Parents and nurseries want a pounding bench for children from about 12 months. The child knocks six coloured pegs down with a small mallet, turns the bench over and starts again, without an adult's help. Everything will be dropped, chewed, stood on and left in damp or overheated rooms. Pegs must neither jam nor fall through.

The maker is a wooden toy factory. It has no moulding shop, and assembles by hand with simple jigs. Tools bought for this product alone may cost €1,500 in all. The factory cost decides whether shops will stock it.

The toy must meet EN 71-1, EN 71-3 and ASTM F963 for children under three. Their small-parts cylinder has a 31.7 mm bore and a sloping floor 25.4 to 57.1 mm deep.

| Need | Target or limit |
|---|---|
| Volume | 20,000 sets a year |
| Factory cost | €6 a set at most |
| Bench with pegs, ready for play | within 240 × 95 × 120 mm |
| Mass | set 600 g, mallet 60 g at most |
| Peg travel after each turn-over | at least 25 mm |
| Driven peg, left standing above the surface around it | at least 10 mm |
| Force to slide a peg, either way | 20 to 50 N |
| Child's foot on the middle of the bench | 250 N |
| Any piece meant to stay fixed | bears a 90 N pull and 0.34 N m |
| Any piece that is loose or can come loose | does not fit the small-parts cylinder |
| Edges that a hand meets | radius 0.5 mm or more |

---

**What the turn-over asks for**

The child restarts the game by turning the bench over, so the bench has to work alike both ways up. That puts the pegged board at mid height, with equal room above and below. A peg stops when its lower end meets the floor. On the next turn the same end stands up, ready to be hit.

Three loads matter: a mallet blow, on a peg or beside it; a 250 N foot on the board; and the 90 N pull of the toy standard on whatever can be gripped.

**A board between two panels**

I weigh two ways of holding the board up. Four dowel legs through its corners use little wood. At the full 120 mm height, though, each leg stands 53 mm clear of a 14 mm board. A 90 N sideways knock on one foot then puts 90 × 53 = 4.8 N m into a joint only 14 mm long. A panel at each end spreads such a knock over a joint as wide as the bench and is stiff from front to back. It also needs two pieces instead of four, so I take panels.

The front stays open because the mallet's handle has to come in between the panels, which rise 47 mm above the board.

**Height, peg length and travel**

The bench is 108 mm high and the plank 14 mm thick, so the plank's upper face is 61 mm above the floor. A 75 mm peg driven to the floor stands 75 − 61 = 14 mm proud. Turned over, its top is level with the panels at 108 mm, which gives 108 − 75 = 33 mm of travel. A longer peg would stand prouder and travel less, as the two always add up to the 47 mm of clear height. At 75 mm the peg is also too long for the small-parts cylinder.

Pegs are 20 mm beech dowel, a stock size. The lathe only has to face them, round both rims to 2.5 mm and part them off, which helps the cost at 120,000 a year.

**Holding a peg without jamming it**

A tight wooden fit is the cheapest grip, but beech can swell by about 1.7%. On a 20 mm peg that is 0.34 mm, enough to turn a snug fit into a jam, and a dry room would loosen it again. A slotted, springy peg scuffs its paint and adds edges at the slot.

Rubber tolerates such changes, but a rubber ring is itself a hazard if it gets out. An O-ring with an 18.6 mm bore needs a cord over 6.5 mm thick to exceed the 31.7 mm gauge. Its groove would leave lips of only about 3.5 mm in a 14 mm plank. A flat washer gains its width without the thickness. Mine is 33 mm across and 4 mm thick, so it stays out of the gauge whichever way it is turned.

The 20 mm peg stretches the ring's bore by 20 / 18.6 − 1 = 7.5%. In 70 Shore A EPDM I estimate that it hugs the peg with 37 N. With a friction of 0.8 the peg slides at 37 × 0.8 = 30 N. A peg weighs under 0.2 N, so it stays where it is left. At both ends of its travel it still passes right through the ring.

The rings are die-cut from toy-grade sheet. A steel-rule die costs far less than a rubber mould, and the maker has no moulding shop.

**A hidden groove in one board**

Each ring floats in a groove 34.5 mm across and 4.5 mm wide at the plank's mid thickness. Two thinner boards with pockets, glued face to face, would be easy to rout, but they double the boards and add a large glue joint. Instead a T-slot cutter goes down each hole and orbits. The groove is (34.5 − 20.8) / 2 = 6.85 mm deep, which a 20 mm cutter on a 5.5 mm neck can reach. The lips above and below are 4.75 mm thick, and 3.75 mm at the rounded mouths.

The hole is 20.8 mm, so wood guides the peg and rubber only grips it. Of the 0.8 mm clearance, swelling can take 0.34 mm; the rest is for paint and play. An unpainted peg leans less than 4 degrees. A plain flare at the mouths would leave corners with no radius, where the brief asks for 0.5 mm. Both mouths are rounded to 1 mm instead, which also leads the peg in and spares its paint.

The holes stand 46 mm apart along the plank and 42 mm across it. That leaves 11.5 and 7.5 mm of wood between grooves, but only 2.75 mm between a groove and the long edge. I accept this thin place to keep the plank to 82 mm and save beech.

**Carrying the foot and the missed blow**

The plank is beech with its grain lengthwise. At its weakest section, through the two middle holes, the second moment of area is about 9,000 mm⁴. A 250 N load at mid span gives 250 × 185 / 4 = 11,600 N mm, and 11,600 × 7 / 9,000 = 9 MPa. Beech bears around 100 MPa in bending.

If the plank merely butted against the panels, every blow would shear glue and screws. Each end therefore sits 6.5 mm deep in a groove across a 15 mm panel, and the load rests on wood. The panel's grain runs upright into the feet. A round notch above and below leaves two feet each way up.

Every glued face of this joint involves end grain, which glues poorly. Two bought 3.5 × 30 mm countersunk wood screws per end back up the water-resistant PVA. Their heads sit 0.5 mm under the surface, and 22 mm of each screw enters the plank.

Plank and panels are sawn or routed from planed stock. One panel shape serves both ends. Left plain, the screw seats and the open ends of the grooves would miss the 0.5 mm radius too. A shaped cutter rounds the seats to 1 mm and the grooves' long rims to 0.6 mm, and sanding by hand gives the ends of the grooves the same 0.6 mm.

**A mallet that is safe in two pieces**

The head is a maple cylinder, 28 mm across and 60 mm long, turned with its grain along the axis so that end grain meets the pegs. Should it ever come off, 60 mm is too long for the gauge. Both faces are slightly crowned, so a blow tilted by up to about 10 degrees does not land on the rim.

The handle is 16 mm beech dowel and shows 142 mm. With the head over a back peg, 94 mm of it still reaches out in front of the bench. It sits 20 mm deep in the head. A 90 N pull on the 770 mm² of bare glued surface gives 0.12 MPa.

**Order of assembly**

1. Paint and varnish the wood, leaving the glue faces bare, and let them harden.
2. Wet each ring, pinch it oval, feed it into its groove and tuck in the last loop with blunt pliers.
3. Glue one panel to the plank and drive its screws; then do the same with the other panel on a flat plate.
4. Press in the six pegs from above.
5. Glue the handle into the mallet head.

**Check against the brief**

- **Volume:** to be tested in a pilot run; sawing, routing, turning and die-cutting all suit it.
- **Cost:** not costed. Stock dowel, die-cut rings, one panel shape and a narrow plank serve it.
- **Tool budget:** not costed. The ring die replaces a mould.
- **Size:** met, 215 × 82 × 108 mm.
- **Mass:** met, about 460 g for the set and 45 g for the mallet.
- **Travel:** met, 33 mm.
- **Driven peg:** met, 14 mm proud.
- **Sliding force:** met at nominal size and friction, about 30 N; missed at the extremes. I estimate 16 N for a thin peg with low friction and 58 N for a thick one with high friction. Pegs must be gauged and samples tested. Gauging doesn't govern friction, so the paint must be chosen for a steady grip on the rubber, and the gauge limits worked out with it to keep both extremes within 20 to 50 N. These forces are for fresh rubber. Kept stretched, it relaxes and grips less, sooner in an overheated room, so the new ring must also be aged on a peg and its bore chosen to leave at least 20 N.
- **Foot load:** met, 9 MPa in the plank and under 0.5 MPa on the groove walls that hold it.
- **Pull and torque:** to be tested on panels and mallet. Missed by the rings: a tool hooked behind one may drag it out at an estimated 50 to 77 N. The ring must be thicker, with a wider bore to keep the same grip; its sizes have to be worked out and pulled at 90 N, and the lips around it get thinner. As it stretches less, a swollen or thin peg shifts its grip more, so the peg limits must be worked out on this ring.
- **Small parts:** met by the pegs (75 mm), the rings (33 mm), the mallet head (60 mm) and the handle (162 mm). A screw would fit the gauge, so screw retention after drops is to be tested.
- **Edges:** met. Panel and plank edges, peg holes and screw seats have 1 mm, the rims and ends of the panel grooves 0.6 mm, pegs and mallet 2 mm or more. The lips' inner corners stay plain, behind a ring that reaches 1.1 mm further in. Sanding the groove ends adds some handwork.
- **Chemical limits of EN 71-3, the demands of ASTM F963, and drops, chewing and damp:** to be tested.

Three further weak spots remain. The 2.75 mm of wood beside the grooves needs trials with missed blows; the size limit leaves room for a wider plank. A peg that has been pulled right out may need an adult to push it back through its ring. The brief wants play without an adult's help, so I ask the buyer whether this case may stand. And the mallet's handle meets a raised front peg before the back peg behind it is fully down, so the child must knock the front one first, slant the handle past it or play from the other long side. A one-year-old may do none of these, so I put this to the buyer as well; if it may not stand, the head must be at least 2 × (33 + 8) = 82 mm long to lift the handle clear.

I haven't yet put the thicker ring, or the choice of paint with its peg limits, into the model that follows. Both hold up its release.

design.py (build123d, millimetres) builds the pieces and their assembly, and ends with product, the parts list, where each made piece names the folder of its shop programs. Its other words: bodies: what moves as one, the first standing still; joins: how the copies of a body hold; joints: a tree, each at 0 in the pose drawn; after: joints that move first; holds_by: the pair that keeps a setting, or hand, or load; loose: taken away before the rest moves; order: each copy with the way it comes from, and how far; show: about six seconds of the product at work; comes_out: pulls right out; beside: lies by the product; carries: the load of its use; yearly: how many are made in a year; spec: the ratings, loads, sizes and flows of such a product; turn: leaves its place by turning.

FILE: design.py
from math import asin, atan2, cos, degrees, hypot

from build123d import *


# Bench, alike both ways up
HEIGHT = 108
DEPTH = 82
SPAN = 185  # between the end panels
GLUE_PLAY = 0.2  # across each glued fit

# End panel
PANEL_T = 15
NOTCH_R = 26
NOTCH_DEEP = 16
HEEL_R = 5  # outer corner of a foot
TOE_R = 3  # where the notch meets a foot
PANEL_EDGE_R = 1
HOUSING_DEEP = 6.5
HOUSING_RIM_R = 0.6  # along both rims and round their open ends

# Plank
PLANK_T = 14
PLANK_L = SPAN + 2 * HOUSING_DEEP
PLANK_EDGE_R = 1
PLANK_LEAD = 0.8  # chamfer that leads each end into its housing
HOUSING_W = PLANK_T + GLUE_PLAY
MOUTH_R = 1  # of a peg hole, on both faces; leads the peg in and spares its paint
HOLE_D = 20.8  # guides the peg, with room for paint and swelling
PITCH_X, PITCH_Y = 46, 42
HOLES = [(column * PITCH_X, row * PITCH_Y / 2) for row in (1, -1) for column in (-1, 0, 1)]

# Two countersunk wood screws 3.5 x 30 draw each end of the plank into its glued housing
SCREW_D, SCREW_L = 3.5, 30
SCREW_HEAD_D, SCREW_POINT = 7, 4.2
SCREW_PITCH = 50
SCREW_Y = (-SCREW_PITCH / 2, SCREW_PITCH / 2)
SCREW_SUNK = 0.5  # of the head, under the outer face
SINK_D = SCREW_HEAD_D + 2 * SCREW_SUNK  # 90 degree seat of the 3.5 wood screw
CLEARANCE_D = 4
PILOT_D, PILOT_DEEP = 2.5, 23

# Friction ring: a wide rubber washer; stretched on its peg, it hugs it with 37 N and lets it slide at about 30 N
RING_D = 33  # too large for the 31.7 bore of the EN 71-1 small parts cylinder
RING_BORE, RING_T = 18.6, 4
RING_SHORE_A = 70  # of the EPDM sheet, a toy grade to EN 71-3

# The groove traps the ring's rim 6 deep, where no finger gets behind it, and leaves it free to stretch
GROOVE_D = RING_D + 1.5
GROOVE_W = RING_T + 0.5

# Peg
PEG_D = 20
PEG_L = 75
PEG_RIM_R = 2.5
PEG_TOPS = {"Red": 100, "Violet": 100, "Yellow": 100, "Pink": 95, "Blue": 102, "Orange": 104}  # above the floor
PEG_HOLES = dict(zip(PEG_TOPS, HOLES))
PEG_OUT = PEG_L + (HEIGHT + PLANK_T) / 2  # height of a top when the peg is pulled clear of the plank

# Mallet
HEAD_D = 28
HEAD_L = 60
CROWN_R = 60  # of both striking faces
HEAD_RIM_R = 2.5
HANDLE_D = 16
HANDLE_L = 162
HANDLE_RIM_R = 2
SOCKET_DEEP = 20
TENON_D = HANDLE_D - GLUE_PLAY
TENON_L = SOCKET_DEEP - 3  # bare; the painted shank runs on into the head all round
TENON_LEAD = 1.5  # chamfer that leaves room for glue

MALLET_AT = (54, -81)  # middle of the head
MALLET_HEADING = 6
HAND_AT = (-PITCH_X / 2, -90)  # where the hand lifts and aims the mallet
MALLET_LIFT = 140


def make_end_panel():
    """Grain along x, which stands upright in the bench; the inner face is z = 0."""
    with BuildPart() as panel:
        with BuildSketch() as outline:
            RectangleRounded(HEIGHT, DEPTH, HEEL_R)
            with GridLocations(HEIGHT + 2 * (NOTCH_R - NOTCH_DEEP), 0, 2, 1):
                Circle(NOTCH_R, mode=Mode.SUBTRACT)
            fillet(outline.vertices().filter_by_position(Axis.Y, -NOTCH_R, NOTCH_R), TOE_R)
        extrude(amount=-PANEL_T)
        fillet(panel.edges().filter_by(Plane.XY), PANEL_EDGE_R)
        with BuildSketch():
            Rectangle(HOUSING_W, DEPTH)
        extrude(amount=-HOUSING_DEEP, mode=Mode.SUBTRACT)
        ends = panel.edges().filter_by(Axis.Z).filter_by_position(Axis.X, -HOUSING_W, HOUSING_W)
        fillet(ends, HOUSING_RIM_R)  # runs on along the rims
        with Locations(*[Location((0, y, -PANEL_T), (180, 0, 0)) for y in SCREW_Y]):
            CounterSinkHole(CLEARANCE_D / 2, SINK_D / 2, counter_sink_angle=90)
        seats = panel.edges().filter_by(GeomType.CIRCLE).filter_by_position(Axis.X, -SINK_D, SINK_D)
        fillet(seats.group_by(Axis.Z)[0], PANEL_EDGE_R)
    return panel.part


def make_plank():
    """Grain along x; each hole is rounded at both mouths and has a ring groove halfway through."""
    with BuildPart() as plank:
        with BuildSketch(Plane.YZ):
            RectangleRounded(DEPTH, PLANK_T, PLANK_EDGE_R)
        extrude(amount=PLANK_L / 2, both=True)
        with BuildSketch(Plane.XZ) as side:
            Rectangle(PLANK_L, PLANK_T)
            chamfer(side.vertices(), PLANK_LEAD)
        extrude(amount=DEPTH, both=True, mode=Mode.INTERSECT)
        with Locations(*HOLES):
            Hole(HOLE_D / 2)
        fillet(plank.edges().filter_by(GeomType.CIRCLE).filter_by(Plane.XY), MOUTH_R)
        with Locations(*HOLES):
            Cylinder(GROOVE_D / 2, GROOVE_W, mode=Mode.SUBTRACT)
        with Locations(*[Location((end * PLANK_L / 2, y, 0), (0, end * 90, 0)) for end in (-1, 1) for y in SCREW_Y]):
            Hole(PILOT_D / 2, PILOT_DEEP)
    return plank.part


def make_screw():
    """The head's top is z = 0."""
    head, shank = SCREW_HEAD_D / 2, SCREW_D / 2
    with BuildPart() as screw:
        with BuildSketch(Plane.XZ):
            Polygon((0, 0), (0, -SCREW_L), (shank, SCREW_POINT - SCREW_L), (shank, shank - head), (head, 0), align=None)
        revolve(axis=Axis.Z)
    return screw.part


def make_friction_ring():
    """As cut, before its peg stretches it; the underside is z = 0."""
    with BuildPart() as ring:
        with BuildSketch():
            Circle(RING_D / 2)
            Circle(RING_BORE / 2, mode=Mode.SUBTRACT)
        extrude(amount=RING_T)
    return ring.part


def make_peg():
    """The top is z = 0."""
    with BuildPart() as peg:
        with BuildSketch():
            Circle(PEG_D / 2)
        extrude(amount=-PEG_L)
        fillet(peg.edges().filter_by(GeomType.CIRCLE), PEG_RIM_R)
    return peg.part


def make_mallet_head():
    """Grain along z; the socket opens toward -x."""
    with BuildPart() as head:
        with BuildSketch(Plane.XZ) as profile:
            Rectangle(HEAD_D / 2, HEAD_L, align=Align.MIN)
            with Locations((0, HEAD_L / 2 - CROWN_R)):
                Circle(CROWN_R, mode=Mode.INTERSECT)
            fillet(profile.vertices().group_by(Axis.X)[-1].sort_by(Axis.Y)[-1], HEAD_RIM_R)
            mirror(about=Plane.XZ)
        revolve(axis=Axis.Z)
        with BuildSketch(Plane.YZ.offset(-HEAD_D / 2)):
            Circle(HANDLE_D / 2)
        extrude(amount=SOCKET_DEEP, mode=Mode.SUBTRACT)
    return head.part


def make_mallet_handle():
    """The tenon's end is z = 0."""
    with BuildPart() as handle:
        with BuildSketch():
            Circle(TENON_D / 2)
        extrude(amount=TENON_L)
        with BuildSketch(Plane.XY.offset(TENON_L)):
            Circle(HANDLE_D / 2)
        extrude(amount=HANDLE_L - TENON_L)
        chamfer(handle.edges().sort_by(Axis.Z)[0], TENON_LEAD)
        fillet(handle.edges().sort_by(Axis.Z)[-1], HANDLE_RIM_R)
    return handle.part


def peg_place(colour):
    return Pos(*PEG_HOLES[colour], PEG_TOPS[colour])


def screw_place(end, y):
    return Location((end * (SPAN / 2 + PANEL_T - SCREW_SUNK), y, HEIGHT / 2), (0, end * 90, 0))


def mallet_place():
    crown = CROWN_R - HEAD_L / 2
    run = HEAD_D / 2 - SOCKET_DEEP + HANDLE_L - HANDLE_RIM_R
    rise = crown + HANDLE_D / 2 - HANDLE_RIM_R
    lean = asin((CROWN_R - HANDLE_RIM_R) / hypot(run, rise)) - atan2(rise, run)
    return Pos(*MALLET_AT, CROWN_R - crown * cos(lean)) * Rot(Z=MALLET_HEADING) * Rot(Y=-degrees(lean))


def aim(colour):
    """How far the hand turns the mallet to bring its head over a peg."""
    x, y = PEG_HOLES[colour]
    return degrees(atan2(y - HAND_AT[1], x - HAND_AT[0])) - MALLET_HEADING


def pound(colour, blows=3):
    """The mallet drives a peg down to the floor."""
    top = PEG_TOPS[colour]
    step = (PEG_L - top) / blows
    yield {"move": {"mallet.turn": aim(colour)}, "seconds": 0.4}
    for n in range(blows):
        yield {"move": {"mallet.slide": top + n * step}, "seconds": 0.15, "steady": True}
        yield {"move": {"mallet.slide": top + (n + 1) * step, colour: (n + 1) * step}, "seconds": 0.1, "steady": True}
        yield {"move": {"mallet.slide": MALLET_LIFT}, "seconds": 0.3}


if __name__ == "__main__":
    panel, screw, ring, peg = make_end_panel(), make_screw(), make_friction_ring(), make_peg()
    mallet = mallet_place()
    assembly = Compound(children=[
        Location((0, 0, HEIGHT / 2)) * make_plank(),  # Plank-1
        Location((-SPAN / 2, 0, HEIGHT / 2), (0, 90, 0)) * panel,  # End panel-1
        Location((SPAN / 2, 0, HEIGHT / 2), (0, -90, 0)) * panel,  # End panel-2
        *[screw_place(end, y) * screw for end in (-1, 1) for y in SCREW_Y],  # Screw
        *[Location((x, y, (HEIGHT - GROOVE_W) / 2)) * ring for x, y in HOLES],  # Friction ring
        peg_place("Red") * peg,  # Red peg-1
        peg_place("Violet") * peg,  # Violet peg-1
        peg_place("Yellow") * peg,  # Yellow peg-1
        peg_place("Pink") * peg,  # Pink peg-1
        peg_place("Blue") * peg,  # Blue peg-1
        peg_place("Orange") * peg,  # Orange peg-1
        mallet * make_mallet_head(),  # Mallet head-1
        mallet * Location((SOCKET_DEEP - HEAD_D / 2, 0, 0), (0, -90, 0)) * make_mallet_handle(),  # Mallet handle-1
    ])

PAINT = {"Red": "#de1118", "Violet": "#d252cc", "Yellow": "#fbe30c", "Pink": "#f21f78",
         "Blue": "#8fd0fb", "Orange": "#fe7116", "Green": "#62cc0c"}
PEGS = {colour: f"{colour} peg-1" for colour in PEG_TOPS}
RINGS = {colour: f"Friction ring-{n}" for n, colour in enumerate(PEG_TOPS, 1)}
MALLET = ["Mallet head-1", "Mallet handle-1"]

product = {
    "name": "Pounding bench with six pegs and a mallet",
    "yearly": 20000,
    "pieces": {
        "Plank": {"folder": "plank", "material": "beech", "finish": "beech"},
        "End panel": {"folder": "end_panel", "material": "beech", "finish": f"{PAINT['Green']} paint"},
        **{f"{c} peg": {"folder": "peg", "material": "beech", "finish": f"{PAINT[c]} paint"} for c in PEGS},
        "Mallet head": {"folder": "mallet_head", "material": "maple", "finish": "maple"},
        "Mallet handle": {"folder": "mallet_handle", "material": "beech", "finish": f"{PAINT['Orange']} paint"},
        "Friction ring": {"folder": "friction_ring", "material": "rubber EPDM", "shore_a": RING_SHORE_A, "finish": "black rubber"},
        "Screw": {"bought": f"WOOD {SCREW_D}x{SCREW_L}", "finish": "zinc steel"},
    },
    "bodies": {
        "bench": ["Plank-1", "End panel-1", "End panel-2", *RINGS.values()],
        **{f"{c} peg": [PEGS[c]] for c in PEGS},
        "mallet": MALLET,
    },
    "joins": [["End panel-1", "Plank-1", "glue"], ["End panel-2", "Plank-1", "glue"], [*MALLET, "glue"]],
    "joints": [
        # From the floor to right out upward; a peg also turns, tilts a little and comes out under a lifted bench
        *[{"name": c, "type": "slide", "on": "bench", "moves": f"{c} peg", "at": [*PEG_HOLES[c], HEIGHT / 2],
           "axis": [0, 0, 1], "range": [PEG_L - top, PEG_OUT - top], "comes_out": True,
           "holds_by": [RINGS[c], PEGS[c]]} for c, top in PEG_TOPS.items()],
        # Nothing joins the mallet to the bench: the hand carries it freely
        {"name": "mallet", "type": "turn-slide", "on": "bench", "moves": "mallet", "at": [*HAND_AT, 0],
         "axis": [0, 0, 1], "range": {"slide": [0, MALLET_LIFT], "turn": [0, aim("Pink")]},
         "after": {"mallet.slide": MALLET_LIFT}, "loose": True},
    ],
    "beside": MALLET,
    "order": [
        {"put": ["Plank-1"]},
        # Each ring is wetted, pinched oval and fed end first into its groove; blunt pliers tuck in the last loop
        {"put": list(RINGS.values()), "from": [0, 0, 1], "travel": PLANK_T},
        {"put": ["End panel-1"], "from": [-1, 0, 0], "travel": PANEL_T},
        {"put": ["Screw-1", "Screw-2"], "from": [-1, 0, 0], "travel": SCREW_L + PANEL_T},
        {"put": ["End panel-2"], "from": [1, 0, 0], "travel": PANEL_T},
        {"put": ["Screw-3", "Screw-4"], "from": [1, 0, 0], "travel": SCREW_L + PANEL_T},
        {"put": list(PEGS.values()), "from": [0, 0, 1], "travel": PEG_L},
        {"group": "mallet", "steps": [
            {"put": ["Mallet head-1"]},
            {"put": ["Mallet handle-1"], "from": -mallet_place().x_axis.direction, "travel": HEAD_D}]},
        {"put": ["@mallet"], "from": [0, 0, 1], "travel": HEAD_L},
    ],
    "show": [
        {"move": {"mallet.slide": MALLET_LIFT}, "seconds": 0.7},
        *pound("Blue"),
        *pound("Pink"),
        {"move": {"mallet.turn": 0}, "seconds": 0.6},
        {"move": {"mallet.slide": 0}, "seconds": 0.7},
    ],
    "carries": [{"on": ["Plank-1"], "newtons": 250}],  # a toddler steps on the plank
    "spec": {
        "size": [SPAN + 2 * PANEL_T, None, HEIGHT],
        "grams": 460,
        # The hand drives a peg by blows of the mallet, over this travel either way up
        "work": [{"drive": "Blue", "by": "hand", "out": "Blue", "travel": HEIGHT - PEG_L, "newtons": 30}],
        "loads": [
            {"on": PEGS["Blue"], "newtons": 50, "way": [0, 0, -1]},  # most force allowed to slide a peg
            {"on": RINGS["Blue"], "newtons": 90, "way": [0, 0, 1]},  # EN 71-1 pull test, all round its bore
            {"on": "End panel-2", "newtons": 90, "way": [1, 0, 0]},  # EN 71-1 pull test
            {"on": "Mallet head-1", "newtons": 90, "way": mallet_place().x_axis.direction},  # EN 71-1 pull test
        ],
    },
}
